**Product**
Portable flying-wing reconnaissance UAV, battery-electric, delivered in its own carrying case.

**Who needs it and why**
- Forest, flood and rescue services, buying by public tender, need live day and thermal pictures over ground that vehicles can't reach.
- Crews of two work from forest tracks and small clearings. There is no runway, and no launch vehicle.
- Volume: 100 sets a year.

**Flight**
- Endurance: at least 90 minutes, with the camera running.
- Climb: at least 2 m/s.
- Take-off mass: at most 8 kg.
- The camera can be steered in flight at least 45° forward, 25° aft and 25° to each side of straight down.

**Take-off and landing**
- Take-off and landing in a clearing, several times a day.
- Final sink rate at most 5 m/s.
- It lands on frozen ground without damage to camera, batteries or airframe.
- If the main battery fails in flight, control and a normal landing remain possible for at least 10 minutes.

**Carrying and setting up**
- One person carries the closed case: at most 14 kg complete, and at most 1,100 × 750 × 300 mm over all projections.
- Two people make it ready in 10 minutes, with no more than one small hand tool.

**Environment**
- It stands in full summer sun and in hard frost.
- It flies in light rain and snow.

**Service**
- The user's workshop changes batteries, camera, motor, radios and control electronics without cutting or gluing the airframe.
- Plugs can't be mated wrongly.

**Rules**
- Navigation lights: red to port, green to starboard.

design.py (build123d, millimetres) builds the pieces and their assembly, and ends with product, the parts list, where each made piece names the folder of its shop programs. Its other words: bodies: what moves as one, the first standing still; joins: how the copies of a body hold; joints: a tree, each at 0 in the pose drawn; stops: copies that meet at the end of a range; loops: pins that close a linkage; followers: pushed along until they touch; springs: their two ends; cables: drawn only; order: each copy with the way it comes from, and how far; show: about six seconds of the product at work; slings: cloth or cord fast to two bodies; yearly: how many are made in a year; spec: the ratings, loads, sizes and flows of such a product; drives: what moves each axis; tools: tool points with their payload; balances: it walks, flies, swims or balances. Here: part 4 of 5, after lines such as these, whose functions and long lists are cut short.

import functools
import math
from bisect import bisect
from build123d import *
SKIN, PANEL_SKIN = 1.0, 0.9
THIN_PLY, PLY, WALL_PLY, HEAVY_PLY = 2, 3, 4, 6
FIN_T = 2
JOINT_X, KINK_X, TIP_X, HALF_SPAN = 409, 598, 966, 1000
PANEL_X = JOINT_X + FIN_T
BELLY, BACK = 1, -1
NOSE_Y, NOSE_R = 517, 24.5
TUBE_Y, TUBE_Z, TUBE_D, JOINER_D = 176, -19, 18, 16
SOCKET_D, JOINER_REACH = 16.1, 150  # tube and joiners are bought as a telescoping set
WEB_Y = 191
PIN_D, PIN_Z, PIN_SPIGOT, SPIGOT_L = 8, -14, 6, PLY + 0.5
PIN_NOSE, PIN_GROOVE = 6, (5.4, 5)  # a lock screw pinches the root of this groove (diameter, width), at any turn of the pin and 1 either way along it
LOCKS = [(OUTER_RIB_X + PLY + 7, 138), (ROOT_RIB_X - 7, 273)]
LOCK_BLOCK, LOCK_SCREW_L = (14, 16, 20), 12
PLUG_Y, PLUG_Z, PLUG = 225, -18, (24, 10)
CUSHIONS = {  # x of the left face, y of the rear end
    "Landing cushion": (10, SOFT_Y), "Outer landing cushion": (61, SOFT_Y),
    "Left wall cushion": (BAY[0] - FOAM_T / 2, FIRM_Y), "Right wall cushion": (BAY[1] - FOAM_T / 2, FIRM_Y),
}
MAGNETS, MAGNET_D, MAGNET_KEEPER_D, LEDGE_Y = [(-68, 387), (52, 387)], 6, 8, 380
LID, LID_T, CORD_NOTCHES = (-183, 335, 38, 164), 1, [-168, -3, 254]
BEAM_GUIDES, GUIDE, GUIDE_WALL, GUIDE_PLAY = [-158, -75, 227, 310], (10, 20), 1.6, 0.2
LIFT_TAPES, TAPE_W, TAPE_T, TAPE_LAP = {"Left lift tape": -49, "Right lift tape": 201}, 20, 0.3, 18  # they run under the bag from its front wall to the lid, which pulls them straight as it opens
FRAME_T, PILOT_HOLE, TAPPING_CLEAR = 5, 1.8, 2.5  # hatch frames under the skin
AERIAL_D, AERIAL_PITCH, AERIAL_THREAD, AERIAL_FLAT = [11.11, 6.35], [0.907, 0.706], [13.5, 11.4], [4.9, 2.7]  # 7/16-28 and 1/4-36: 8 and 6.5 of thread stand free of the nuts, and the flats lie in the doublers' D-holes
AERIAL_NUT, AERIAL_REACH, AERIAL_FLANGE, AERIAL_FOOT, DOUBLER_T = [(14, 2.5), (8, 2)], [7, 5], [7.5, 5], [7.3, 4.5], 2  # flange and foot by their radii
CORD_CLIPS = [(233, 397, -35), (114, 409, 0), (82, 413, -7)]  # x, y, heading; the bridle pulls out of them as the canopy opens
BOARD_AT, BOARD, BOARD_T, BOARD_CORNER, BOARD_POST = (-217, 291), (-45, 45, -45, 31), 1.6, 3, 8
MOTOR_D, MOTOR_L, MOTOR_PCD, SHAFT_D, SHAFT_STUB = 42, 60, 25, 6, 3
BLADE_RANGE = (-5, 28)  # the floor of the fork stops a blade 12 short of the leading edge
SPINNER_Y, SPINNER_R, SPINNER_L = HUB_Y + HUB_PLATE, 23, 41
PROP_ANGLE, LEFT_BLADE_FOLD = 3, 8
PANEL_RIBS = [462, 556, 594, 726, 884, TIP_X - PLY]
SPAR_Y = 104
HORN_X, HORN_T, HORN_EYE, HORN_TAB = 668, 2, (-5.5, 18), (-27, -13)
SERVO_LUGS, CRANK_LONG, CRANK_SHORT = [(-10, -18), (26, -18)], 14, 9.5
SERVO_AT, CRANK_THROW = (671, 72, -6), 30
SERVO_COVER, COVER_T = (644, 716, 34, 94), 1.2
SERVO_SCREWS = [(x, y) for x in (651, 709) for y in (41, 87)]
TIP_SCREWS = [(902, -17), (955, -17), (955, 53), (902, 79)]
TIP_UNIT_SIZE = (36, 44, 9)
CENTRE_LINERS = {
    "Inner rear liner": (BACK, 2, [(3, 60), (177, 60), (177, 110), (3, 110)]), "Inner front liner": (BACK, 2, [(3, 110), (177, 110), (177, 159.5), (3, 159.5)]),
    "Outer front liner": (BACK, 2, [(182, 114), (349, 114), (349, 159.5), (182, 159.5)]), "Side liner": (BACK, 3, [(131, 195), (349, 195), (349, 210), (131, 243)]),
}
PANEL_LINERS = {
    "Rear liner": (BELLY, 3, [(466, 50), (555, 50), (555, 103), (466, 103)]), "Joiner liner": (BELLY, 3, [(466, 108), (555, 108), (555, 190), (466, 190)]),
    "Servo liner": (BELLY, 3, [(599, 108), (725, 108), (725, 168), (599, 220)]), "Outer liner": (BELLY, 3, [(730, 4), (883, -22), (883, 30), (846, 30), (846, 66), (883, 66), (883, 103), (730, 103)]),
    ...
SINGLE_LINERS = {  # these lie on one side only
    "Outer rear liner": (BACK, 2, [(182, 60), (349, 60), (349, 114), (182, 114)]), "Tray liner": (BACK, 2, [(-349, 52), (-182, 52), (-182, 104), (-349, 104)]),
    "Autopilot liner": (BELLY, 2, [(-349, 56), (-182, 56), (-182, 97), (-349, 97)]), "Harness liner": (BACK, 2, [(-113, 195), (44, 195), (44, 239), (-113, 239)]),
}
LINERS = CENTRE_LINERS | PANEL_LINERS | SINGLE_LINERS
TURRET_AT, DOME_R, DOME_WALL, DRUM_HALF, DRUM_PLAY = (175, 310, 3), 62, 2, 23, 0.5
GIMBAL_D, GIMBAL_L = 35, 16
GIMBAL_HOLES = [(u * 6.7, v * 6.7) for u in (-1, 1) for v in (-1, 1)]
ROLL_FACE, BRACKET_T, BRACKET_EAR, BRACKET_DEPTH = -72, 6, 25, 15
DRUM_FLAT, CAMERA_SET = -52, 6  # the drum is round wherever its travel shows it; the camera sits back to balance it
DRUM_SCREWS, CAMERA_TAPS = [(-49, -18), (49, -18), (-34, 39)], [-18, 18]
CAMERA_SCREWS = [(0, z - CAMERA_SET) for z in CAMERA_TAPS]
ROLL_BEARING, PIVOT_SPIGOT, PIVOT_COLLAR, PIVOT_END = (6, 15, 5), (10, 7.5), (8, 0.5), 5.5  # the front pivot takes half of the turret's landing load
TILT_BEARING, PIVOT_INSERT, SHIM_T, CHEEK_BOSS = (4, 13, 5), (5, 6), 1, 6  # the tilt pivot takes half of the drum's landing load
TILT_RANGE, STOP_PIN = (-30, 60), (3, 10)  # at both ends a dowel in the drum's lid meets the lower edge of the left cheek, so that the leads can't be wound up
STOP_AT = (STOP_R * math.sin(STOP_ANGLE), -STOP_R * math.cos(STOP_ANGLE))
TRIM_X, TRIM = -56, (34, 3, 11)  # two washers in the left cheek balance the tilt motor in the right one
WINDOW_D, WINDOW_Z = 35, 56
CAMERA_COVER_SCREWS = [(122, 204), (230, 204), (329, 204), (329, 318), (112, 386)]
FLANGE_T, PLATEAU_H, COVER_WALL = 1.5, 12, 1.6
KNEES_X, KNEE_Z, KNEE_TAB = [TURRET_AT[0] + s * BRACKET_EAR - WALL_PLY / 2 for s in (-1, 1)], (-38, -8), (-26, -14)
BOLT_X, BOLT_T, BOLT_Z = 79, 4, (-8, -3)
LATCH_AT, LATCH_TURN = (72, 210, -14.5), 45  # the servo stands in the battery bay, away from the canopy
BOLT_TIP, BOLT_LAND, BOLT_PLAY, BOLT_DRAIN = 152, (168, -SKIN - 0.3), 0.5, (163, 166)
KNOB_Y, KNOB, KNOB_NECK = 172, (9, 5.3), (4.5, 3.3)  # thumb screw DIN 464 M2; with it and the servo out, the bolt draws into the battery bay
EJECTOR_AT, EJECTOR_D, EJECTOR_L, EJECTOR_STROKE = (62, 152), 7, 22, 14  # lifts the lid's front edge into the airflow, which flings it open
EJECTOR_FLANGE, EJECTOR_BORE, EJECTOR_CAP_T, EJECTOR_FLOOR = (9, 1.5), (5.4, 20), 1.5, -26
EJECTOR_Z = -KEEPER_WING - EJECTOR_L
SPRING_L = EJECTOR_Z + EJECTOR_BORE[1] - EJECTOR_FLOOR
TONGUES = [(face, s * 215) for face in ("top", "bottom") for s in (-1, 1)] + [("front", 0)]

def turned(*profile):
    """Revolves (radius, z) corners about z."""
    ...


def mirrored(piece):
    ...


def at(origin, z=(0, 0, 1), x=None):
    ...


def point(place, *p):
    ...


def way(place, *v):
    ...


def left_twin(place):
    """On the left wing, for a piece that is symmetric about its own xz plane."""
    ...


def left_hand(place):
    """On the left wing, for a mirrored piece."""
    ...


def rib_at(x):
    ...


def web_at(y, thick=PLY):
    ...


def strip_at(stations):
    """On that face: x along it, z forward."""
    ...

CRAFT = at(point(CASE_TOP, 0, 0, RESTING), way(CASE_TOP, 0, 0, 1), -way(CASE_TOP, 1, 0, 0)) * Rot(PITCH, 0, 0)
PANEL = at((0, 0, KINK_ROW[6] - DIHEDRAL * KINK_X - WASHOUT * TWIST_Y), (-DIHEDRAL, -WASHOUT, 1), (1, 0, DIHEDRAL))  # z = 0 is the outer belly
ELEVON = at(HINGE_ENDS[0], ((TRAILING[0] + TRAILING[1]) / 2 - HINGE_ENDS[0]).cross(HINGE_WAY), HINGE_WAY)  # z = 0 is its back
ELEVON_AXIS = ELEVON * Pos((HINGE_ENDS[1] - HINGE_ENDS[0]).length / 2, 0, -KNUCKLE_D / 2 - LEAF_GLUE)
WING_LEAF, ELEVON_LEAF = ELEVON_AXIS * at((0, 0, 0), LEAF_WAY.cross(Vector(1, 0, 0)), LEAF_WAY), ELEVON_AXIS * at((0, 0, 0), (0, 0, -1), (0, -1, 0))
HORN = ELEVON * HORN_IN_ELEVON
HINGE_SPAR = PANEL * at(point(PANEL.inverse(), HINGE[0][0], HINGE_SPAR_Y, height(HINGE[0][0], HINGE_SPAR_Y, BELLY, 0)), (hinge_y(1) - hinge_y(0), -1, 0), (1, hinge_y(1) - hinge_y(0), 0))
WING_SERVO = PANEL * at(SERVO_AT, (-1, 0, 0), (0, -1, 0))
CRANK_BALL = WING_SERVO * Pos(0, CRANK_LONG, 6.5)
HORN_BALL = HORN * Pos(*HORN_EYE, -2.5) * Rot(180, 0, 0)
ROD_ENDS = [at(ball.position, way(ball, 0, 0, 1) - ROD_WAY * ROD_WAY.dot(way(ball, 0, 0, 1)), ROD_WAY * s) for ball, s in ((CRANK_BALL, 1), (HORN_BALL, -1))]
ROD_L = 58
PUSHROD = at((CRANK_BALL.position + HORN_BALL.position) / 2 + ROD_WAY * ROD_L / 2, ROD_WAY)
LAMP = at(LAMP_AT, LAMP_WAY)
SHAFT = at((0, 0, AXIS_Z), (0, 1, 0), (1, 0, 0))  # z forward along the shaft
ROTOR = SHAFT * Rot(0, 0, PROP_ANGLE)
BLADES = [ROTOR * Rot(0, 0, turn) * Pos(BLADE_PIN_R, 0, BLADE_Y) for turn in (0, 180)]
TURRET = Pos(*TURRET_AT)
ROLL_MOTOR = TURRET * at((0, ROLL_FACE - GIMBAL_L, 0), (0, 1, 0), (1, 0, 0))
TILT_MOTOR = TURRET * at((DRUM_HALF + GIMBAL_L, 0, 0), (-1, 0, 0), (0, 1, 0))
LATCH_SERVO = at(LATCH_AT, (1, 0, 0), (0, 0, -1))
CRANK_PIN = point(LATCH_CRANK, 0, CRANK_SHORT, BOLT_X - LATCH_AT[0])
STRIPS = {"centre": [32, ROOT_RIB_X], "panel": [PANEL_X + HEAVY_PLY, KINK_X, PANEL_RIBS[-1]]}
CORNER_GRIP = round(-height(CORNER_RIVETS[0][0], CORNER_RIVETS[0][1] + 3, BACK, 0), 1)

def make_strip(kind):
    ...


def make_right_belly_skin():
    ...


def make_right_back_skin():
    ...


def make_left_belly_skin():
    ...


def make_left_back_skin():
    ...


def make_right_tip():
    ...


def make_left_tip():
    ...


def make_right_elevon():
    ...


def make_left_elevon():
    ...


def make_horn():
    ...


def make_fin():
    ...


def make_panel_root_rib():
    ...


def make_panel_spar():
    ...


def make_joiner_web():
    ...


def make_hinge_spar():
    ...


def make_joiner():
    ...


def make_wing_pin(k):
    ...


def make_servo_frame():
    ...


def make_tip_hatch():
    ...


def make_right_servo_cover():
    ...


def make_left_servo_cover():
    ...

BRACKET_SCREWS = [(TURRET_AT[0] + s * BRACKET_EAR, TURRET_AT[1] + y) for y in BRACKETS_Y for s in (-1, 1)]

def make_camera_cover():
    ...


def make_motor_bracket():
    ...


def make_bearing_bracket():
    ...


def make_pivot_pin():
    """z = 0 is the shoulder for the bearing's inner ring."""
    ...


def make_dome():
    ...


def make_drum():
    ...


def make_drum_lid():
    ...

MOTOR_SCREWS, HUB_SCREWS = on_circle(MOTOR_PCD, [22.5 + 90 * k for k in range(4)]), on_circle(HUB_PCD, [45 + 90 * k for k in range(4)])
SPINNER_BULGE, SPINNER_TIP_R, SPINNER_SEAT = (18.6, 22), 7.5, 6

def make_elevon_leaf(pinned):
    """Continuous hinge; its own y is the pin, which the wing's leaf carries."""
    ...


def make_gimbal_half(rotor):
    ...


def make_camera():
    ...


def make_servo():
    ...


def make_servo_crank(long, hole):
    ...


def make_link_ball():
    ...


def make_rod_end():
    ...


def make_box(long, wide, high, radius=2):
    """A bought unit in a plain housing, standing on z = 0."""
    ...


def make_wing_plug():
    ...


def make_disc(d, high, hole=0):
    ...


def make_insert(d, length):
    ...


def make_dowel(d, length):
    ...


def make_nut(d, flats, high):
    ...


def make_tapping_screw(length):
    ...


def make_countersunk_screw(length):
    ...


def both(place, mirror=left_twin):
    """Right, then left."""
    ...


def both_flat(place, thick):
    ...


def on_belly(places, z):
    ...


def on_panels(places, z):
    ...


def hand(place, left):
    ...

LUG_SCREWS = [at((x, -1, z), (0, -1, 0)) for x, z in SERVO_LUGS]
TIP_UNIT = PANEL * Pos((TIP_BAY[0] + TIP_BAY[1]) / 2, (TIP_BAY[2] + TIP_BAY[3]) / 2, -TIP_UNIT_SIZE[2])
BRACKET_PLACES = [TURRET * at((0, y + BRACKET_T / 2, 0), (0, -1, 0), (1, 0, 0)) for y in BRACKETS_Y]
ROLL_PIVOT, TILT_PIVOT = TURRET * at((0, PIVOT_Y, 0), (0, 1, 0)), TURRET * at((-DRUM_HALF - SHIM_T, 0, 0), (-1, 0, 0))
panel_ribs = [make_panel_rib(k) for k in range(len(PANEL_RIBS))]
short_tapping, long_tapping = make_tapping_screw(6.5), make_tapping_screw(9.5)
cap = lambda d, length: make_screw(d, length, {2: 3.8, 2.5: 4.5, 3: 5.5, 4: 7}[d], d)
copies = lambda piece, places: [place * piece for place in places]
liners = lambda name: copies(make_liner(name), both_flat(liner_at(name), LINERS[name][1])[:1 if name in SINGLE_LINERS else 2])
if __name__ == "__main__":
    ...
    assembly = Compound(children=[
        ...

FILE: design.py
        CRAFT * ROTOR * Pos(0, 0, SPINNER_Y + SPINNER_L - SPINNER_SEAT) * cap(3, 16),  # Spinner screw-1
        CRAFT * make_camera_cover(),  # Camera cover-1
        *copies(long_tapping, on_belly(CAMERA_COVER_SCREWS, FLANGE_T)),  # Camera cover screw
        CRAFT * BRACKET_PLACES[0] * make_motor_bracket(),  # Motor bracket-1
        CRAFT * BRACKET_PLACES[1] * make_bearing_bracket(),  # Bearing bracket-1

        *copies(make_tapping_screw(13), [CRAFT * at((x, y, -BRACKET_T), (0, 0, -1)) for x, y in BRACKET_SCREWS]),  # Bracket screw
        *copies(make_gimbal_half(False), [CRAFT * ROLL_MOTOR, CRAFT * TILT_MOTOR]),  # Gimbal stator
        *copies(make_gimbal_half(True), [CRAFT * ROLL_MOTOR, CRAFT * TILT_MOTOR]),  # Gimbal rotor
        *copies(cap(2.5, 6), [CRAFT * motor * at((x, y, z), (0, 0, z)) for motor in (ROLL_MOTOR, TILT_MOTOR) for z in (-3, GIMBAL_L + 3) for x, y in GIMBAL_HOLES]),  # Gimbal screw
        CRAFT * ROLL_PIVOT * make_disc(*ROLL_BEARING[1:], 9),  # Roll bearing outer ring-1
        CRAFT * ROLL_PIVOT * make_disc(8.9, ROLL_BEARING[2], ROLL_BEARING[0]),  # Roll bearing inner ring-1
        CRAFT * ROLL_PIVOT * make_pivot_pin(),  # Pivot pin-1
        CRAFT * TILT_PIVOT * make_disc(*TILT_BEARING[1:], 7),  # Bearing outer ring-1
        CRAFT * TILT_PIVOT * make_disc(6.9, TILT_BEARING[2], TILT_BEARING[0]),  # Bearing inner ring-1
        *copies(make_disc(6, SHIM_T, 4.1), [CRAFT * TILT_PIVOT * Pos(0, 0, z) for z in (-SHIM_T, TILT_BEARING[2])]),  # Pivot shim
        CRAFT * TILT_PIVOT * Pos(0, 0, TILT_BEARING[2] + SHIM_T) * cap(4, 12),  # Pivot screw-1
        *copies(make_disc(*TRIM), [CRAFT * TURRET * at((TRIM_X + k * TRIM[1], 0, 0), (1, 0, 0)) for k in (0, 1)]),  # Trim washer
        CRAFT * TURRET * make_dome(),  # Turret dome-1
        CRAFT * TURRET * make_drum(),  # Camera drum-1
        CRAFT * TURRET * make_drum_lid(),  # Drum lid-1
        CRAFT * TURRET * Pos(0, 0, -CAMERA_SET) * make_camera(),  # Camera-1
        CRAFT * TURRET * Pos(0, 0, WINDOW_Z) * make_disc(WINDOW_D, 2),  # Camera window-1
        *copies(make_insert(3, 4), [CRAFT * TURRET * at((-DRUM_HALF + 3, y, z), (-1, 0, 0)) for y, z in DRUM_SCREWS]),  # Drum insert
        CRAFT * TILT_PIVOT * Pos(0, 0, -SHIM_T) * make_insert(4, PIVOT_INSERT[1]),  # Pivot insert-1
        CRAFT * TURRET * at((-DRUM_HALF + 6, *STOP_AT), (-1, 0, 0)) * make_dowel(*STOP_PIN),  # Stop pin-1
        *copies(make_countersunk_screw(8), [CRAFT * TURRET * at((-DRUM_HALF, y, z), (-1, 0, 0)) for y, z in DRUM_SCREWS]),  # Drum screw
        *copies(make_countersunk_screw(10), [CRAFT * TURRET * at((-DRUM_HALF, y, z), (-1, 0, 0)) for y, z in CAMERA_SCREWS]),  # Camera screw
        *copies(make_fin(), both_flat(rib_at(JOINT_X), FIN_T)),  # Fin
        CRAFT * make_right_belly_skin(),  # Right belly skin-1
        CRAFT * make_right_back_skin(),  # Right back skin-1
        CRAFT * make_left_belly_skin(),  # Left belly skin-1
        CRAFT * make_left_back_skin(),  # Left back skin-1
        CRAFT * strip_at(STRIPS["panel"]) * make_strip("panel"),  # Right panel strip-1
        CRAFT * left_hand(strip_at(STRIPS["panel"])) * mirrored(make_strip("panel")),  # Left panel strip-1
        *liners("Rear liner"),  # Rear liner
        *liners("Joiner liner"),  # Joiner liner
        *liners("Servo liner"),  # Servo liner
        *liners("Outer liner"),  # Outer liner
        *liners("Rear back liner"),  # Rear back liner
        *liners("Joiner back liner"),  # Joiner back liner
        *liners("Servo back liner"),  # Servo back liner
        *liners("Outer back liner"),  # Outer back liner
        *liners("Tip back liner"),  # Tip back liner
        CRAFT * make_right_tip(),  # Right tip-1
        CRAFT * make_left_tip(),  # Left tip-1
        CRAFT * LAMP * turned((0, 0), (2.5, 0), (2.5, 6.5), (1.8, 8.3), (0, 9)),  # Red lamp-1
        CRAFT * left_twin(LAMP) * turned((0, 0), (2.5, 0), (2.5, 6.5), (1.8, 8.3), (0, 9)),  # Green lamp-1
        *copies(make_panel_root_rib(), both_flat(rib_at(PANEL_X), HEAVY_PLY)),  # Panel root rib
        *copies(panel_ribs[0], both_flat(rib_at(PANEL_RIBS[0]), PLY)),  # Pin rib
        *copies(panel_ribs[1], both_flat(rib_at(PANEL_RIBS[1]), PLY)),  # Joiner rib
        *copies(panel_ribs[2], both_flat(rib_at(PANEL_RIBS[2]), PLY)),  # Elevon rib
        *copies(panel_ribs[3], both_flat(rib_at(PANEL_RIBS[3]), PLY)),  # Servo rib
        *copies(panel_ribs[4], both_flat(rib_at(PANEL_RIBS[4]), PLY)),  # Antenna rib
        *copies(panel_ribs[5], both_flat(rib_at(PANEL_RIBS[5]), PLY)),  # Tip rib
        *copies(make_panel_spar(), both_flat(web_at(SPAR_Y), PLY)),  # Panel spar
        *copies(make_joiner_web(), both_flat(web_at(WEB_Y), PLY)),  # Joiner web
        *copies(make_hinge_spar(), both_flat(HINGE_SPAR, PLY)),  # Hinge spar
        *copies(make_joiner(), both(at((JOINT_X - JOINER_REACH, TUBE_Y, TUBE_Z), (1, 0, 0)))),  # Joiner
        *copies(make_wing_pin(0), both(at((LOCKS[0][0] - PIN_NOSE, LOCKS[0][1], PIN_Z), (1, 0, 0), (0, 0, 1)))),  # Rear wing pin
        *copies(make_wing_pin(1), both(at((LOCKS[1][0] - PIN_NOSE, LOCKS[1][1], PIN_Z), (1, 0, 0), (0, 0, 1)))),  # Front wing pin
        *copies(make_wing_plug(), both(Pos(JOINT_X + 0.1, PLUG_Y, PLUG_Z))),  # Wing plug
        *copies(make_servo_frame(), both_flat(PANEL * Pos(0, 0, -PANEL_SKIN - FRAME_T), FRAME_T)),  # Servo frame
        *copies(make_tip_hatch(), both_flat(PANEL, 1)),  # Tip hatch
        *copies(long_tapping, on_panels(TIP_SCREWS, 1)),  # Tip screw
        CRAFT * TIP_UNIT * make_box(*TIP_UNIT_SIZE, 4),  # Satellite receiver-1
        CRAFT * left_twin(TIP_UNIT) * make_box(*TIP_UNIT_SIZE),  # Video transmitter-1
        CRAFT * PANEL * make_right_servo_cover(),  # Right servo cover-1
        CRAFT * left_hand(PANEL) * make_left_servo_cover(),  # Left servo cover-1
        *copies(long_tapping, on_panels(SERVO_SCREWS, COVER_T)),  # Cover screw
        *copies(make_servo(), both(WING_SERVO)),  # Elevon servo
        *copies(make_servo_crank(CRANK_LONG, 2), [CRAFT * WING_SERVO, CRAFT * left_twin(WING_SERVO) * Rot(0, 0, 180)]),  # Servo crank
        *copies(short_tapping, [CRAFT * hand(WING_SERVO * p, left) for left in (0, 1) for p in LUG_SCREWS]),  # Servo screw
        *copies(make_link_ball(), [CRAFT * hand(p, left) for left in (0, 1) for p in (CRANK_BALL, HORN_BALL)]),  # Link ball
        *copies(make_rod_end(), [CRAFT * hand(p, left) for left in (0, 1) for p in ROD_ENDS]),  # Rod end
        *copies(turned((0, 0), (1.25, 0), (1.25, -ROD_L), (0, -ROD_L)), both(PUSHROD)),  # Pushrod
        *copies(make_nut(2.5, 5, 2), [CRAFT * hand(p * at((15, 0, 0), (1, 0, 0)), left) for left in (0, 1) for p in ROD_ENDS]),  # Rod nut
        *copies(cap(2, 8), both(CRANK_BALL * Pos(0, 0, 2.5))),  # Crank screw
        *copies(cap(2, 10), both(HORN_BALL * Pos(0, 0, 2.5))),  # Horn screw
        *copies(make_nut(2, 4, 1.6), both(HORN * Pos(*HORN_EYE, HORN_T))),  # Horn nut
        CRAFT * ELEVON * make_right_elevon(),  # Right elevon-1
        CRAFT * left_hand(ELEVON) * make_left_elevon(),  # Left elevon-1
        *copies(make_horn(), both_flat(HORN, HORN_T)),  # Horn
        *copies(make_elevon_leaf(True), both(WING_LEAF)),  # Wing leaf
        *copies(make_elevon_leaf(False), both(ELEVON_LEAF)),  # Elevon leaf
    ])


# ---------------------------------------------------------------- product
def n(name, *numbers):
    """Names of copies: n("Fin", 1, 2), or n("Fin", range(1, 3))."""
    return [f"{name}-{k}" for item in numbers for k in (item if isinstance(item, range) else [item])]


def world(*p, frame=Location()):
    return [round(v, 3) for v in point(CRAFT * frame, *p)]


def heading(*v, frame=Location()):
    return [round(c, 5) for c in way(CRAFT * frame, *v).normalized()]


def made(material, finish=None):
    return {"material": material, "finish": finish or material}


def unit(name, finish, grams, material="ABS", **more):
    return {"bought": name, "finish": finish, "material": material, "grams": grams, **more}


def thread(d, pitch, start, end, male=False):
    return {"male": male, "d": d, "pitch": pitch, "from": list(start), "to": list(end)}


GREY, WHITE, GREEN, TAN = "#b9c8e2 paint", "#eef1f6 paint", "#46583a paint", "#c9b288 plastic"
LAMINATE, ALUMINIUM, STAINLESS = "phenolic laminate", "aluminium 6061-T6", "stainless steel 304"
SERVO_NAME = "flat wing servo 5 to 7.4 V, 0.66 N m at 6 V, metal gears, potentiometer"
MOTOR_NAME = "brushless outrunner motor 42 x 60, 360 rpm/V, 22.2 V, 600 W rated, with shaft position sensor"  # 0.0265 N m/A: 23 A in a climb of 2.5 m/s, 43 A at full throttle
GIMBAL_NAME = "gimbal motor 35 x 16, 22.2 V, with encoder and driver, hollow shaft"
LINK_NAME, HINGE_NAME, LEAF_NAME = "ball link M2.5 with 4.8 mm ball", "piano hinge 440 x 40 x 1", "continuous nylon hinge 350 x 20 with steel pin"
PIECES = {
    "Case tub": made("ABS", GREEN), "Case lid": made("ABS", GREEN), "Top rail": made("aluminium 6063-T6", "aluminium"), "Front rail": made("aluminium 6063-T6", "aluminium"),
    "Belly shell": made("ABS", GREY), "Back shell": made("ABS", GREY),
    **{f"{side} {skin}": made("ABS", WHITE) for side in ("Right", "Left") for skin in ("belly skin", "back skin")},
    **{f"{side} {piece}": made(material, WHITE) for side in ("Right", "Left") for piece, material in (("tip", "PETG"), ("elevon", "spruce"), ("servo cover", "resin"))},
    **{name: made("plywood", "varnished plywood") for name in ("Root rib", "Outer rib", "Left bay wall", "Right bay wall", "Spar web", "Front wall", "Firewall", "Controller shelf", "Keel", "Bay floor", "Hatch ledge", "Equipment deck", "Tray floor", "Chute end wall", "Chute rear wall", "Chute front wall", "Panel root rib", "Pin rib", "Joiner rib", "Elevon rib", "Servo rib", "Antenna rib", "Tip rib", "Panel spar", "Joiner web", "Hinge spar")},
    **{name: made("ABS", "white plastic") for name in ("Vent frame", "Servo frame", "Screw pad", "Ejector cap")},
    **{f"{side} {kind} strip": made("spruce", "varnished spruce") for side in ("Right", "Left") for kind in STRIPS},
    **{name: made("foam", "dark grey foam") for name in (*CUSHIONS, "Tub cradle", "Front collar", "Rear collar")}, **{name: made("foam", "white foam") for name in LINERS},
    "Case tongue": made("ABS", "black plastic"), "Ejector": made("acetal (POM)", "white plastic"), "Ejector spring": made(STAINLESS),
    "Bay hatch": made("ABS", GREY), "Parachute lid": made("ABS", GREY), "Tip hatch": made(ALUMINIUM, WHITE),
    "Fin": made("plywood", "#a6b3d2 paint"), "Vent panel": made(LAMINATE, TAN), "Horn": made(LAMINATE, TAN), "Autopilot tray": made(LAMINATE, TAN),
    **{name: made("ASA", GREY) for name in ("Camera cover", "Camera drum", "Drum lid", "Autopilot cover")},
    **{name: made("ASA", "dark grey plastic") for name in ("Motor bracket", "Bearing bracket", "Latch body", "Servo bracket", "Lid keeper", "Beam guide")},
    "Hatch catch": made("resin", "#7f8fb0 paint"), "Probe sleeve": made("resin", GREY), "Turret dome": made("resin", GREY),
    "Launch hook": made(STAINLESS), "Bridle saddle": {"bought": "pad eye 26 x 7, stainless", "material": STAINLESS, "finish": STAINLESS, "grams": 2},
    "Latch bolt": {**made(ALUMINIUM, "#2a9be0 anodised aluminium"), "threads": [thread(2, 0.4, (KNOB_Y, BOLT_LAND[1], BOLT_T / 2), (KNOB_Y, BOLT_Z[0], BOLT_T / 2))]}, **{f"{end} wing pin": made("aluminium 7075-T6", "aluminium") for end in ("Rear", "Front")},
    "Lock block": {**made(ALUMINIUM), "threads": [thread(3, 0.5, (0, 0, 0), (0, 0, PIN_Z + SKIN + PIN_D / 2))]},
    "Spar collar": made(ALUMINIUM), "Motor mount": made(ALUMINIUM), "Blade yoke": made(ALUMINIUM, "anodised aluminium"),
    "Propeller hub": made("aluminium 7075-T6", "aluminium"), "Spinner": made("acetal (POM)", "white plastic"), "Power board": made("FR4", "green plastic"),
    "Command doubler": made(ALUMINIUM), "Video doubler": made(ALUMINIUM), "Pivot pin": made("aluminium 7075-T6", "aluminium"), "Vent membrane": made("fabric", "#6b6252 fabric"),
    **{name: made("plywood", "varnished plywood") for name in ("Camera wall", "Camera knee")},
}
for name, piece in PIECES.items():
    if "bought" not in piece:
        piece["folder"] = name.lower().replace(" ", "_")
PIECES |= {
    **{name: {"bought": size} for size, names in {
        "TAPPING 2.2x6.5": ["Latch screw", "Servo screw"], "TAPPING 2.2x9.5": ["Vent screw", "Autopilot screw", "Camera cover screw", "Tip screw", "Cover screw"], "TAPPING 2.2x13": ["Bracket screw"],
        "ISO7380 M3x6": ["Post screw", "Board screw", "Sensor screw"], "ISO7380 M3x8": ["Saddle screw"], f"ISO7380 M3x{LOCK_SCREW_L}": ["Lock screw"], "ISO4762 M4x12": ["Mount screw", "Pivot screw"], "ISO7089 M4": ["Mount washer", "Hook washer"],
        "ISO4762 M3x8": ["Hub screw"], "ISO4762 M3x16": ["Spinner screw"], "ISO4762 M4x16": ["Hook screw"], "ISO4762 M2.5x6": ["Gimbal screw"], "ISO4762 M2x8": ["Crank screw"], "ISO4762 M2x10": ["Horn screw"],
        "ISO10642 M3x8": ["Drum screw"], "ISO10642 M3x10": ["Camera screw", "Motor screw"], "ISO10511 M4": ["Hook nut"], "ISO4032 M2": ["Horn nut"], "ISO4032 M2.5": ["Rod nut"], "ISO7040 M8": ["Propeller nut"],
        "INSERT M3x4": ["Drum insert"], "INSERT M4x6": ["Pivot insert"], "ISO2338 2x7": ["Crank pin"], "ISO2338 3x10": ["Stop pin"], "BEARING 624": ["Bearing outer ring", "Bearing inner ring"], "BEARING 696": ["Roll bearing outer ring", "Roll bearing inner ring"], f"ROD M2.5x{ROD_L}": ["Pushrod"], f"MAGNET {MAGNET_D}x{PLY}": ["Hatch magnet"], "FOOT 20x4": ["Foot"],
        "RIVET 4x3.2": ["Hinge rivet"], "RIVET 3x3.2": ["Latch rivet"], "RIVET 3x5.2": ["Keeper rivet"], "RIVET 4x12.2": ["Handle rivet"],
    }.items() for name in names},
    "Corner rivet": {"bought": f"RIVET 3x{CORNER_GRIP}", "finish": "brass"},
    "Case seal": unit("self-adhesive sponge seal 2.2 x 3", "black foam", 4, "foam"), "Lid block": unit("foam block 168 x 120 x 25", "dark grey foam", 15, "foam"), "End pad": unit("foam block 280 x 60 x 30", "dark grey foam", 15, "foam"),
    "Hinge pin leaf": unit(HINGE_NAME, STAINLESS, 85, STAINLESS), "Hinge leaf": unit(HINGE_NAME, STAINLESS, 75, STAINLESS),
    "Case latch": unit("toggle latch 65 x 26", "brass", 32, "mild steel S235"), "Latch keeper": unit("keeper for toggle latch", "brass", 5, "mild steel S235"),
    "Handle": unit("case handle 132 x 72", "black plastic", 70, "PP"), "Hatch keeper": unit("steel disc 8 x 1.5, counterpart of a magnet", GREY, 0.6, "mild steel S235"),
    "Spar tube": unit("carbon socket tube 18 x 16.1, wrapped on a mandrel, of a telescoping set", "black plastic", 65, "carbon fibre"),
    "Joiner": unit("carbon tube 16 h8 x 12, ground, of the same telescoping set", "black plastic", 45, "carbon fibre"),
    "Lid beam": unit("square carbon tube 8 x 8 x 0.5", "black plastic", 11, "carbon fibre"), "Blade pin": unit("hardened and ground dowel ISO 8734 3 m6 x 16", "steel", 0.9, "bearing steel 100Cr6"),
    "Grommet": unit("oval grommet 42 x 13", "black rubber", 1, "rubber"), "Backup plug": unit("two-pole plug and socket, keyed, 3 A", "red plastic", 1, "PA6"),
    "Pack spacer": unit("foam block 106 x 18 x 36", "#e0b98a foam", 2, "foam"),
    "Wing socket": unit("panel socket, 10 poles and a coaxial contact, keyed", "black plastic", 4), "Wing plug": unit("panel plug, 10 poles and a coaxial contact, keyed", "black plastic", 4),
    "Beacon": unit("LED beacon 5 V 1 W, 44 round", "#8794b0 plastic", 8), "Service socket": unit("D-sub 25 socket", "brass", 12, "mild steel S235"),
    "Damper": unit("silicone damper 8 x 6, self-adhesive", "blue rubber", 0.4, "silicone"),
    "Autopilot": unit("flight controller board in its case, 5 V 2 W, with gyros, accelerometers and barometer, and a two-pole 2 mm socket for the beacon", "dark grey plastic", 45),
    "Board post": unit("hexagon spacer M3 x 8", "brass", 1.3, "brass C360", threads=[thread(3, 0.5, (0, 0, 0), (0, 0, BOARD_POST))]),
    "Command radio": unit("radio modem 5 V 1 W", "aluminium", 25, ALUMINIUM), "Video transmitter": unit("video transmitter 22.2 V 3 W, with MCX video input and MMCX aerial output", "aluminium", 22, ALUMINIUM),
    "Satellite receiver": unit("satellite receiver with compass 5 V, CAN bus", "black plastic", 22), "Backup battery": unit("lithium polymer pack 3S 11.1 V 450 mAh 45 C with protection and thermistor", "#2f6fb5 plastic", 42, "PVC"),
    "Speed controller": unit("brushless speed controller 22.2 V (from 9 V) 50 A, 100 A peak, with current limit, brake and sensor input; it parks the propeller level", "black plastic", 85),
    "Controller plug": unit("XT60 plug and socket, 60 A, with two signal poles", "#f5b021 plastic", 8, "PA6"), "Motor plug": unit("motor plug and socket, three 60 A poles and five sensor poles, keyed", "#f5b021 plastic", 11, "PA6"),
    **{name: unit(f"{name.lower()} 5 V in housing", "black plastic", 8, threads=[thread(3, 0.5, (0, 0, 0), (0, 0, -7))]) for name in ("Airspeed sensor", "Air data sensor")},
    "Airspeed probe": unit("pitot tube 7 x 78", "white paint", 6, ALUMINIUM),
    **{name: unit(f"{kind} bulkhead socket, {AERIAL_THREAD[k]} thread with a flat", "brass", grams, "brass C360", threads=[thread(AERIAL_D[k], AERIAL_PITCH[k], (0, 0, 1), (0, 0, AERIAL_THREAD[k]), True)]) for k, name, kind, grams in ((0, "Command socket", "TNC", 8), (1, "Video socket", "SMA", 3))},
    **{name: unit(size, "brass", grams, "brass C360", threads=[thread(AERIAL_D[k], AERIAL_PITCH[k], (0, 0, 0), (0, 0, AERIAL_NUT[k][1]))]) for k, name, size, grams in ((0, "Command nut", "TNC nut 7/16-28", 1.5), (1, "Video nut", "SMA nut 1/4-36", 0.4))},
    **{name: unit(f"rod antenna {kind}, {length} long", "white plastic", grams, threads=[thread(AERIAL_D[k], AERIAL_PITCH[k], (0, 0, 0), (0, 0, AERIAL_REACH[k]))]) for k, name, kind, length, grams in ((0, "Command antenna", "TNC", 116, 20), (1, "Video antenna", "SMA", 155, 18))},
    "Battery pack": unit("lithium polymer pack 6S 22.2 V 10 Ah with protection and thermistor", "#3c4256 plastic", 1200, "PVC"),
    "Pack strap": unit("hook-and-loop strap 20 x 1.5", "#343949 fabric", 4, "fabric"), "Pack stop": unit("foam block 22 x 34 x 26", "white foam", 1, "foam"),
    "Power plug": unit("XT60 plug and socket, 60 A", "#f5b021 plastic", 7, "PA6"), "Arming plug": unit("MT60 three-pole plug and socket, 60 A; it mates with no XT60", "#f5b021 plastic", 10, "PA6"),
    "Signal plug": unit("latching plug, 1.25 pitch, keyed", "white plastic", 0.3, "PA6"), "Coax plug": unit("MMCX coaxial plug", "brass", 0.4, "brass C360"), "Beacon plug": unit("two-pole latching plug, 2 mm pitch, keyed", "white plastic", 0.3, "PA6"), "Video plug": unit("MCX coaxial plug", "brass", 0.6, "brass C360"), "Servo plug": unit("servo plug and socket, three poles, keyed and latching, 3 A", "black plastic", 1, "PA6"),
    "Turret plug": unit("plug and socket, four poles and a coaxial contact, keyed and latching", "black plastic", 4, "PA6"), "Autopilot socket": unit("docking socket, 60 poles, keyed", "black plastic", 3, "PA6"),
    "Latch knob": unit("knurled thumb screw DIN 464 M2 x 5", "#2a9be0 anodised aluminium", 0.5, ALUMINIUM, threads=[thread(2, 0.4, (0, 0, 0), (0, 0, -5), True)]),
    "Cord clip": unit("self-adhesive clip for 3 mm cord", "#b9c8e2 plastic", 0.1, "PA6"), **{name: unit("polyester tape 20 x 0.3", "white fabric", 1, "fabric") for name in LIFT_TAPES},
    "Parachute": unit("annular parachute 1.8 m of 22 g/m2 ripstop, drag coefficient 2.2, in its bag, with pilot chute", "orange fabric", 170, "fabric"),  # 4.5 m/s
    "Lid tape": unit("fabric hinge tape 20", GREY, 3, "fabric", flexible=True), "Wing leaf": unit(LEAF_NAME, "white plastic", 4.5, "PA6"), "Elevon leaf": unit(LEAF_NAME, "white plastic", 2.5, "PA6"),
    **{name: unit(SERVO_NAME, "black plastic", 24, ALUMINIUM) for name in ("Elevon servo", "Latch servo")},
    "Servo crank": unit(SERVO_NAME, "aluminium", 2, ALUMINIUM, threads=[thread(2, 0.4, (0, CRANK_LONG, 2), (0, CRANK_LONG, 4))]), "Latch crank": unit(SERVO_NAME, "aluminium", 2, ALUMINIUM),
    "Link ball": unit(LINK_NAME, "brass", 0.4, "brass C360"), "Rod end": unit(LINK_NAME, "black plastic", 0.4, "PA6", threads=[thread(2.5, 0.45, (6, 0, 0), (15, 0, 0))]),
    "Motor stator": unit(MOTOR_NAME, "aluminium", 165, ALUMINIUM, threads=[thread(3, 0.5, (x, y, 0), (x, y, 6)) for x, y in MOTOR_SCREWS]),
    "Motor rotor": unit(MOTOR_NAME, "black paint", 110, "steel C45", threads=[thread(3, 0.5, (x, y, MOTOR_L), (x, y, MOTOR_L - 6)) for x, y in HUB_SCREWS]),
    "Blade": unit("carbon folding propeller blade 16 x 10", "#1d2130 plastic", 16, "carbon fibre"),
    "Gimbal stator": unit(GIMBAL_NAME, "black paint", 26, ALUMINIUM, threads=[thread(2.5, 0.45, (x, y, 0), (x, y, 4)) for x, y in GIMBAL_HOLES]),
    "Gimbal rotor": unit(GIMBAL_NAME, "black paint", 18, ALUMINIUM, threads=[thread(2.5, 0.45, (x, y, GIMBAL_L), (x, y, GIMBAL_L - 4)) for x, y in GIMBAL_HOLES]),
    "Camera": unit("daylight and thermal camera module 22.2 V 3 W", "black plastic", 260, ALUMINIUM, threads=[thread(3, 0.5, (-DRUM_HALF + 6, 0, z), (-DRUM_HALF + 12, 0, z)) for z in CAMERA_TAPS]),
    "Pivot shim": unit("shim ring 4.1 x 6 x 1", STAINLESS, 0.1, STAINLESS), "Trim washer": unit("washer ISO 7094 10, 11 x 34 x 3", "zinc steel", 19, "mild steel S235"),
    "Camera window": unit("multispectral window 35 x 2", "#20242c glass", 8, "glass"),
    "Red lamp": unit("navigation lamp, red LED 5 V", "red plastic", 0.5, "PC"), "Green lamp": unit("navigation lamp, green LED 5 V", "#cfe8d8 plastic", 0.5, "PC"),
}
COUNTS = {
    "Root rib": 2, "Outer rib": 2, "Camera knee": len(KNEES_X), "Hook screw": 4, "Hook washer": 4, "Hook nut": 4, "Hatch magnet": 2, "Spar collar": 2, "Bridle saddle": 2, "Saddle screw": 4, "Lock block": 4, "Lock screw": 4, "Wing socket": 2, "Hatch catch": 3, "Screw pad": 17,
    "Vent screw": 4, "Autopilot screw": 4, "Damper": 4, "Board post": 4, "Post screw": 4, "Board screw": 4, "Sensor screw": 2, "Battery pack": 2, "Pack strap": 4, "Pack stop": 2,
    "Power plug": 2, "Latch screw": 2, "Mount screw": 4, "Mount washer": 4, "Motor screw": 4, "Hub screw": 4, "Blade": 2, "Blade pin": 2, "Camera cover screw": 5, "Bracket screw": 4, "Gimbal stator": 2, "Gimbal rotor": 2, "Gimbal screw": 16,
    "Signal plug": 4, "Coax plug": 2, "Servo plug": 3, "Beam guide": len(BEAM_GUIDES), "Cord clip": len(CORD_CLIPS), "Case tongue": len(TONGUES), "Pivot shim": 2, "Trim washer": 2, "Drum insert": 3, "Drum screw": 3, "Camera screw": 2, "Tip screw": 8, "Cover screw": 8, "Servo screw": 4, "Link ball": 4, "Rod end": 4, "Rod nut": 4,
    "Case latch": 2, "Latch keeper": 2, "Handle": 2, "Hinge rivet": 14, "Latch rivet": 4, "Keeper rivet": 4, "Handle rivet": 4, "Foot": 4, "Hatch keeper": 4,
    **dict.fromkeys(["Fin", "Panel root rib", "Pin rib", "Joiner rib", "Elevon rib", "Servo rib", "Antenna rib", "Tip rib", "Panel spar", "Joiner web", "Hinge spar", "Joiner", "Wing plug", "Servo frame", "Tip hatch", "Elevon servo", "Servo crank", "Pushrod", "Crank screw", "Horn screw", "Horn nut", "Horn"], 2),
    **dict.fromkeys(["Rear wing pin", "Front wing pin", "Wing leaf", "Elevon leaf", *CENTRE_LINERS, *PANEL_LINERS, "Landing cushion", "Outer landing cushion", "Corner rivet", "Tub cradle", "Lid block", "End pad"], 2),
}


def every(*names):
    return [copy for name in names for copy in n(name, range(1, COUNTS.get(name, 1) + 1))]


SIDES = [("Right", 1, 1), ("Left", 2, -1)]
BODIES = {
    "airframe": every("Belly shell", "Back shell"),
    "propeller": every("Motor rotor", "Propeller hub", "Hub screw", "Blade yoke", "Propeller nut", "Blade pin", "Spinner", "Spinner screw"),
    "turret": ["Turret dome-1", "Gimbal rotor-1", "Gimbal stator-2", *n("Gimbal screw", range(5, 13)), "Roll bearing inner ring-1", "Bearing outer ring-1", *every("Pivot pin", "Trim washer")],
    "camera": ["Gimbal rotor-2", "Bearing inner ring-1", *n("Gimbal screw", range(13, 17)), *every("Camera drum", "Drum lid", "Camera", "Camera window", "Drum insert", "Drum screw", "Camera screw", "Pivot insert", "Stop pin", "Pivot shim", "Pivot screw")],
    "latch crank": every("Latch crank", "Crank pin"), "bolt": every("Latch bolt", "Latch knob"), "lid": every("Parachute lid", "Lid keeper", "Lid beam", "Beam guide"), "ejector": every("Ejector"),
}
for side, k, _ in SIDES:
    BODIES |= {
        f"{side.lower()} blade": n("Blade", k),
        f"{side.lower()} crank": [f"Servo crank-{k}", f"Crank screw-{k}", f"Link ball-{2 * k - 1}"],
        f"{side.lower()} rod": [f"Pushrod-{k}", *n("Rod end", 2 * k - 1, 2 * k), *n("Rod nut", 2 * k - 1, 2 * k)],
        f"{side.lower()} elevon": [f"{side} elevon-1", f"Elevon leaf-{k}", f"Horn-{k}", f"Horn screw-{k}", f"Horn nut-{k}", f"Link ball-{2 * k}"],
    }


def join(how, piece, *others):
    return [[piece, other, how] for group in others for other in ([group] if isinstance(group, str) else group)]


BELLY_LINERS, BACK_LINERS = ([name for name, liner in PANEL_LINERS.items() if liner[0] == side] for side in (BELLY, BACK))
SHELL_LINERS = [name for name, liner in (CENTRE_LINERS | SINGLE_LINERS).items() if liner[0] == BACK]
CENTRE_PADS, TIP_PADS = n("Screw pad", range(1, 10)), {1: n("Screw pad", range(10, 14)), 2: n("Screw pad", range(14, 18))}
# Machine screws in metal and the plain nuts go in with threadlocker; the lock screws, which are eased after each flight, have a nylon patch.
JOINS = [
    *join("glue", "Case tub-1", n("Foot", 1, 2)), *join("glue", "Case lid-1", n("Foot", 3, 4)), *join("glue", "Bay hatch-1", every("Hatch keeper")), *join("rests", "Bay hatch-1", "Case tub-1"), *join("rests", "Back shell-1", "Case tub-1"),
    *join("glue", "Case tub-1", every("Case tongue", "Case seal", "Tub cradle", "End pad")), *join("glue", "Case lid-1", every("Lid block")),
    *join("glue", "Case tub-1", every("Front collar", "Rear collar")),  # hook-and-loop pads under their feet: they lift out with the panels
    *(pair for shell in every("Belly shell", "Back shell") for pair in join("glue", shell, every("Right centre strip", "Left centre strip", "Firewall", "Camera wall", "Chute front wall"))),
    *join("glue", "Belly shell-1", every("Back shell", "Root rib", "Outer rib", "Left bay wall", "Right bay wall", "Spar web", "Front wall", "Chute end wall", "Chute rear wall", "Vent frame", "Hatch ledge", "Hatch catch", "Lock block", "Probe sleeve", "Lid tape", "Cord clip", "Autopilot liner"), "Command doubler-1", CENTRE_PADS),
    *join("glue", "Back shell-1", every("Root rib", "Outer rib", "Left bay wall", "Right bay wall", "Spar web", "Chute end wall", "Chute rear wall", *CUSHIONS, *SHELL_LINERS)),
    *join("glue", "Left bay wall-1", every("Bay floor", "Front wall", "Firewall", "Hatch ledge", "Equipment deck", "Spar web", "Spar tube", "Pack stop", "Grommet")),
    *join("glue", "Right bay wall-1", every("Bay floor", "Front wall", "Firewall", "Hatch ledge", "Spar web", "Spar tube")), *join("glue", "Bay floor-1", every(*CUSHIONS)),
    *join("glue", "Spar tube-1", every("Root rib", "Outer rib", "Chute end wall", "Spar collar", "Latch body")),
    *join("glue", "Spar web-1", every("Outer rib", "Spar collar", "Latch body", "Servo bracket")), *join("glue", "Latch body-1", "Ejector cap-1"),
    *join("glue", "Front wall-1", every("Keel", "Hatch ledge", "Bay floor", "Controller shelf")), *join("glue", "Firewall-1", every("Keel", "Controller shelf")),
    *join("glue", "Camera wall-1", every("Right bay wall", "Bay floor")), *(pair for knee in every("Camera knee") for pair in join("glue", knee, every("Spar web", "Belly shell"))),
    *join("glue", "Speed controller-1", every("Controller shelf", "Controller plug", "Motor plug")),  # hook-and-loop pads; it draws out into the bay with its leads
    *join("glue", "Hatch ledge-1", every("Hatch magnet")), *join("glue", "Outer rib-2", every("Equipment deck", "Tray floor"), "Lock block-3"), *join("glue", "Outer rib-1", "Lock block-1"),
    *join("glue", "Root rib-1", "Lock block-2", "Wing socket-1"), *join("glue", "Root rib-2", "Lock block-4", "Wing socket-2"),
    *join("glue", "Tray floor-1", every("Chute end wall", "Damper")), *join("glue", "Autopilot tray-1", every("Damper", "Autopilot socket")), *join("glue", "Vent panel-1", "Vent membrane-1"), *join("glue", "Autopilot cover-1", "Beacon-1"),
    *join("glue", "Autopilot cover-1", "Service socket-1"),  # held by the nuts on its own two posts
    *join("glue", "Autopilot tray-1", "Autopilot-1"), *join("glue", "Equipment deck-1", "Command radio-1"), *join("glue", "Spar web-1", "Backup battery-1"),  # hook-and-loop pads
    *join("glue", "Tip hatch-1", "Satellite receiver-1"),  # hook-and-loop pads
    *join("glue", "Tip hatch-2", "Video transmitter-1"),  # heat-conducting tape: the hatch is its heat sink
    *join("rests", "Parachute-1", every("Inner rear liner", "Inner front liner")), *join("glue", "Probe sleeve-1", "Airspeed probe-1"), *join("glue", "Parachute lid-1", every("Lid keeper", "Beam guide", "Lid tape", *LIFT_TAPES)), *join("glue", "Lid keeper-1", "Lid beam-1"),
    *join("glue", "Chute front wall-1", every(*LIFT_TAPES)),
    *join("glue", "Latch crank-1", "Crank pin-1"), *join("glue", "Blade yoke-1", every("Blade pin")),  # retaining compound
    *(pair for k in range(4) for pair in join("tie", f"Pack strap-{k + 1}", f"Battery pack-{k // 2 + 1}", "Bay floor-1")),
    *join("rests", "Pack spacer-1", "Bay floor-1"),  # cut 2 oversize and squeezed between the packs
    *join("glue", "Camera drum-1", "Camera window-1"), *join("press", "Camera drum-1", every("Drum insert")), *join("press", "Drum lid-1", "Pivot insert-1"),  # the inserts are melted in
    *join("glue", "Turret dome-1", "Pivot pin-1", "Bearing outer ring-1", "Trim washer-1"), *join("glue", "Trim washer-1", "Trim washer-2"), *join("glue", "Bearing bracket-1", "Roll bearing outer ring-1"),
    *join("press", "Pivot pin-1", "Roll bearing inner ring-1"), *join("glue", "Drum lid-1", "Stop pin-1"),
    *join("glue", "Left belly skin-1", "Video doubler-1"), *join("glue", "Right tip-1", "Red lamp-1"), *join("glue", "Left tip-1", "Green lamp-1"),
]
PANEL_RIB_NAMES = ["Panel root rib", "Pin rib", "Joiner rib", "Elevon rib", "Servo rib", "Antenna rib", "Tip rib"]
for side, k, _ in SIDES:
    own = lambda *names: [f"{name}-{k}" for name in names]
    JOINS += [
        *join("glue", f"{side} belly skin-1", f"{side} back skin-1", own(*PANEL_RIB_NAMES, "Panel spar", "Joiner web", "Hinge spar", "Servo frame", *BELLY_LINERS), TIP_PADS[k], f"{side} panel strip-1"),
        *join("glue", f"{side} back skin-1", own(*PANEL_RIB_NAMES, "Panel spar", "Joiner web", "Hinge spar", "Wing leaf", *BACK_LINERS), f"{side} panel strip-1"),
        *join("glue", f"Panel spar-{k}", own(*PANEL_RIB_NAMES[1:5])), *join("glue", f"Joiner-{k}", own(*PANEL_RIB_NAMES[:4])),
        *join("glue", f"Panel root rib-{k}", own("Rear wing pin", "Front wing pin", "Wing plug")), *join("glue", f"Pin rib-{k}", own("Rear wing pin", "Front wing pin")),
        *join("glue", f"Tip rib-{k}", f"{side} tip-1"), *join("glue", f"{side} elevon-1", own("Horn", "Elevon leaf")),
    ]


def hinge(name, on, moves, frame, axis=(0, 0, 1), **more):
    return {"name": name, "type": "hinge", "on": on, "moves": moves, "at": world(0, 0, 0, frame=frame), "axis": heading(*axis, frame=frame), **more}

JOINTS = [
    hinge("propeller", "airframe", "propeller", SHAFT * Pos(0, 0, NOSE_Y - 25)),
    hinge("camera roll", "airframe", "turret", TURRET, (0, 1, 0), range=[-30, 30]),
    hinge("camera tilt", "turret", "camera", TURRET, (-1, 0, 0), range=list(TILT_RANGE)),
    hinge("latch servo", "airframe", "latch crank", LATCH_SERVO, (0, 0, -1), range=[0, LATCH_TURN]),
    {"name": "bolt", "type": "slide", "on": "airframe", "moves": "bolt", "at": world(BOLT_X, 170, -5.5), "axis": heading(0, 1, 0)},
    hinge("parachute lid", "airframe", "lid", Pos(BOLT_X, LID[2] - 0.4, LID_T), (1, 0, 0), range=[0, 135], after={"latch servo": LATCH_TURN}, flexes="Lid tape-1", holds_by="load"),
    {"name": "ejector", "type": "slide", "on": "airframe", "moves": "ejector", "at": world(*EJECTOR_AT, EJECTOR_Z), "axis": heading(0, 0, 1), "range": [0, EJECTOR_STROKE]},
]
FOLLOWERS = [{"joint": "ejector", "between": ["Ejector-1", "Lid keeper-1"], "toward": 1}]
SPRINGS = [{"copy": "Ejector spring-1", "from": ["airframe", world(*EJECTOR_AT, EJECTOR_FLOOR)], "to": ["ejector", world(*EJECTOR_AT, EJECTOR_FLOOR + SPRING_L)]}]
LOOPS = [{"between": ["bolt", "latch crank"], "type": "slot", "at": world(*CRANK_PIN), "axis": heading(1, 0, 0), "along": heading(0, 0, 1)}]
DRIVES = [
    {"joint": "propeller", "by": ["Motor stator-1", "Motor rotor-1"], "rated": 0.75, "peak": 1.28, "speed": 42000, "brake": False},
    {"joint": "camera roll", "by": ["Gimbal stator-1", "Gimbal rotor-1"], "rated": 0.07, "peak": 0.1, "speed": 60},
    {"joint": "camera tilt", "by": ["Gimbal stator-2", "Gimbal rotor-2"], "rated": 0.07, "peak": 0.1, "speed": 60},
    {"joint": "latch servo", "by": ["Latch servo-1", "Latch crank-1"], "rated": 0.22, "peak": 0.66, "speed": 440},
]
STOPS = [{"joint": "camera tilt", "at": a, "between": ["Stop pin-1", "Turret dome-1"]} for a in TILT_RANGE]
for side, k, s in SIDES:
    name, fold = side.lower(), LEFT_BLADE_FOLD * (s < 0)
    JOINTS += [
        hinge(f"{name} blade", "propeller", f"{name} blade", BLADES[k - 1], (0, 1, 0), range=[a - fold for a in BLADE_RANGE], holds_by="load"),
        hinge(f"{name} servo", "airframe", f"{name} crank", hand(WING_SERVO, s < 0), (0, 0, s), range=[-CRANK_THROW, CRANK_THROW]),
        {**hinge(f"{name} link", f"{name} crank", f"{name} rod", hand(ROD_ENDS[0], s < 0), (0, 0, s)), "type": "ball"},
        hinge(f"{name} elevon", "airframe", f"{name} elevon", hand(ELEVON_AXIS, s < 0), (-s, 0, 0)),
    ]
    LOOPS += [{"between": [f"{name} rod", f"{name} elevon"], "type": "ball", "at": world(0, 0, 0, frame=hand(HORN_BALL, s < 0)), "axis": heading(0, 0, 1, frame=hand(HORN_BALL, s < 0))}]
    DRIVES += [{"joint": f"{name} servo", "by": [f"Elevon servo-{k}", f"Servo crank-{k}"], "rated": 0.22, "peak": 0.66, "speed": 440}]
    STOPS += [{"joint": f"{name} blade", "at": a - fold, "between": [f"Blade-{k}", "Blade yoke-1"]} for a in BLADE_RANGE]


def put(copies, direction=None, travel=60, frame=Location(), **more):
    step = {"put": [copies] if isinstance(copies, str) else copies, **more}
    return step | {"from": heading(*direction, frame=frame), "travel": travel} if direction else step


def route(copies, *moves, frame=Location()):
    return {"put": [copies] if isinstance(copies, str) else copies, "path": [[round(c, 3) for c in way(CRAFT * frame, *move)] for move in moves]}


def group(name, *steps):
    return {"group": name, "steps": list(steps)}


UP, DOWN, AHEAD, ASTERN, RIGHT, LEFT = (0, 0, 1), (0, 0, -1), (0, 1, 0), (0, -1, 0), (1, 0, 0), (-1, 0, 0)
OFF_CRAFT = CRAFT.inverse()


def panel_steps(side, k, s):
    own = lambda *names: [f"{name}-{k}" for name in names]
    belly, out = hand(PANEL, s < 0), (s, 0, 0)
    servo, horn = hand(WING_SERVO, s < 0), hand(HORN_BALL, s < 0)
    link = lambda j: [f"Rod end-{j}", f"Link ball-{j}"]
    antenna = [put("Video doubler-1", DOWN, 20, belly), put("Video socket-1", DOWN, 30, belly), put("Video nut-1", UP, 20, belly)] * (s < 0)
    return [
        group(f"{side} frame", put(own("Panel spar")), put(own(*PANEL_RIB_NAMES[1:5]), DOWN), put(own("Joiner web"), UP), put(own("Panel root rib"), (-s, 0, 0)), put(own("Antenna rib"), out),
              put(own("Joiner"), (-s, 0, 0), 200), put(own("Rear wing pin", "Front wing pin"), (-s, 0, 0), 110), put(own("Wing plug"), (-s, 0, 0), 30)),
        group(f"{side} belly", put(f"{side} belly skin-1"), put(own("Servo frame", *BELLY_LINERS) + TIP_PADS[k], DOWN, 30, belly), *antenna),
        group(f"{side} tip", put(f"{side} tip-1"), put("Red lamp-1" if s > 0 else "Green lamp-1", UP, 20, hand(LAMP, s < 0))),
        group(f"{side} surface", put(f"{side} elevon-1"), put(own("Horn"), UP, 30, hand(ELEVON, s < 0))),
        group(f"{side} link", put(own("Pushrod")), *(put(copies, end, 20, hand(PUSHROD, s < 0)) for j, end in ((2 * k - 1, DOWN), (2 * k, UP)) for copies in (n("Rod nut", j), link(j)))),
        group(f"{side} drive", put(own("Elevon servo", "Servo crank")), put(f"@{side} link", UP, 20, servo), put(own("Crank screw"), UP, 20, servo),
              put(f"{side} servo cover-1", UP, 40, belly), put(n("Servo screw", 2 * k - 1, 2 * k), DOWN, 20, belly)),
        group(f"{side} hatch", put(own("Tip hatch")), put("Satellite receiver-1" if s > 0 else "Video transmitter-1", DOWN, 20, belly), put(n("Signal plug", 2 + k) + ["Coax plug-2", "Video plug-1"] * (s < 0), (0, s, 0), 10, belly)),
        group(f"{side} panel", put(f"{side} back skin-1"), put(own(*BACK_LINERS), UP, 30), put(f"{side} panel strip-1", ASTERN, 30), put(f"@{side} frame", UP), put(own("Hinge spar"), UP), put(own("Tip rib"), UP), put(f"@{side} belly", UP), put(f"@{side} tip", out),
              route(own("Servo plug"), (33, 0, 0), (0, -16 * s, 0), (0, 0, 40), frame=belly), put(f"@{side} drive", UP, 50, belly), put(n("Cover screw", range(4 * k - 3, 4 * k + 1)), UP, 20, belly), route(f"@{side} surface", (0, -3, 0), (0, -60, 0)), put(own("Wing leaf", "Elevon leaf"), DOWN, 20),
              put(own("Horn screw"), UP, 14, horn), put(own("Horn nut"), DOWN, 10, horn), put(f"@{side} hatch", UP, 30, belly), put(n("Tip screw", range(4 * k - 3, 4 * k + 1)), UP, 20, belly)),
    ]


ORDER = [
    group("nose frame", put("Keel-1"), put("Launch hook-1", LEFT), put(every("Hook washer"), RIGHT), put(every("Hook screw"), RIGHT), put(every("Hook nut"), LEFT), put("Front wall-1", ASTERN), put("Controller shelf-1", AHEAD), put("Firewall-1", AHEAD),
          put("Hatch ledge-1", ASTERN), put(every("Hatch magnet"), UP)),
    group("deck", put("Equipment deck-1"), put(every("Board post"), UP), put(every("Post screw"), DOWN)),
    group("latch", put("Latch body-1"), put("Ejector-1", DOWN, 30), put("Ejector spring-1", DOWN, 30), put("Ejector cap-1", DOWN, 10)),
    group("latch servo", put(["Latch servo-1", "Latch crank-1"]), put("Crank pin-1", RIGHT, 20)),
    group("centre frame", put("Left bay wall-1"), put("Grommet-1", RIGHT), put("@nose frame", RIGHT), put("Right bay wall-1", RIGHT), put("Bay floor-1", DOWN), put("Camera wall-1", RIGHT, 20), put("@deck", LEFT), put("Outer rib-2", LEFT),
          put("Tray floor-1", RIGHT, 20), put("Chute end wall-1", RIGHT, 20), put("Spar web-1", DOWN, 90), put(every("Camera knee"), AHEAD, 20), put("Outer rib-1", UP, 70), put(every("Chute rear wall", "Chute front wall"), UP), put(every("Spar collar"), UP), put("@latch", UP), put("Servo bracket-1", UP),
          put("Spar tube-1", RIGHT, 830), put("Root rib-1", RIGHT), put("Root rib-2", LEFT), put(every("Lock block"), UP), put("Wing socket-1", RIGHT), put("Wing socket-2", LEFT), *(put(name, DOWN) for name in every(*CUSHIONS))),
    group("belly", put("Belly shell-1"), put([*every("Vent frame", "Airspeed sensor", "Air data sensor", "Autopilot liner"), *CENTRE_PADS, "Command doubler-1"], DOWN), put(every("Sensor screw"), UP),
          put("Command socket-1", DOWN), put("Command nut-1", UP)),
    group("motor", put(["Motor stator-1", "Motor rotor-1"]), put("Motor mount-1", ASTERN), put(every("Motor screw"), ASTERN)),
    group("blades", put("Blade yoke-1"), put("Blade-1", RIGHT, 30, ROTOR), put("Blade-2", LEFT, 30, ROTOR), put(every("Blade pin"), AHEAD, 25, ROTOR)),
    group("tray", put("Autopilot tray-1"), put(every("Damper"), DOWN), put("Autopilot socket-1", DOWN), put("Autopilot-1", UP)),
    group("radio", put("Command radio-1"), put(["Signal plug-2", "Coax plug-1"], AHEAD, 10)), group("vent", put("Vent panel-1"), put("Vent membrane-1", DOWN)),
    group("autopilot cover", put("Autopilot cover-1"), put("Beacon-1", UP), put("Service socket-1", ASTERN)),
    group("drum lid", put("Drum lid-1"), put("Pivot insert-1", LEFT), put("Stop pin-1", LEFT), put("Camera-1", RIGHT), put(every("Camera screw"), LEFT)),
    group("drum", put("Camera drum-1"), put(every("Drum insert"), LEFT), put("Camera window-1", UP), put(["Gimbal rotor-2", "Gimbal stator-2"], RIGHT), put(n("Gimbal screw", range(13, 17)), LEFT),
          put("@drum lid", LEFT), put(every("Drum screw"), LEFT)),
    group("front bracket", put("Bearing bracket-1"), put(every("Roll bearing outer ring", "Roll bearing inner ring"), ASTERN)),
    group("pivot", put("Pivot screw-1"), put("Pivot shim-2", RIGHT, 20), put(every("Bearing outer ring", "Bearing inner ring"), RIGHT, 20), put("Pivot shim-1", RIGHT, 20)),
    group("turret", put("Turret dome-1"), put(["Gimbal rotor-1", "Gimbal stator-1"], ASTERN), put(n("Gimbal screw", range(5, 9)), AHEAD, 20), put("Pivot pin-1", AHEAD), put("@drum", DOWN, 130),
          put(n("Gimbal screw", range(9, 13)), RIGHT), put("@pivot", LEFT), *(route(name, (9, 0, 0), (0, 0, -45)) for name in every("Trim washer")), put("Motor bracket-1", ASTERN), put(n("Gimbal screw", range(1, 5)), ASTERN), put("@front bracket", AHEAD),
          put("Camera cover-1", UP, 80), put(every("Bracket screw"), DOWN)),
    group("lid", put("Parachute lid-1"), put("Lid beam-1", DOWN), put(every("Lid keeper", "Beam guide"), DOWN)),
    *(step for side in SIDES for step in panel_steps(*side)),
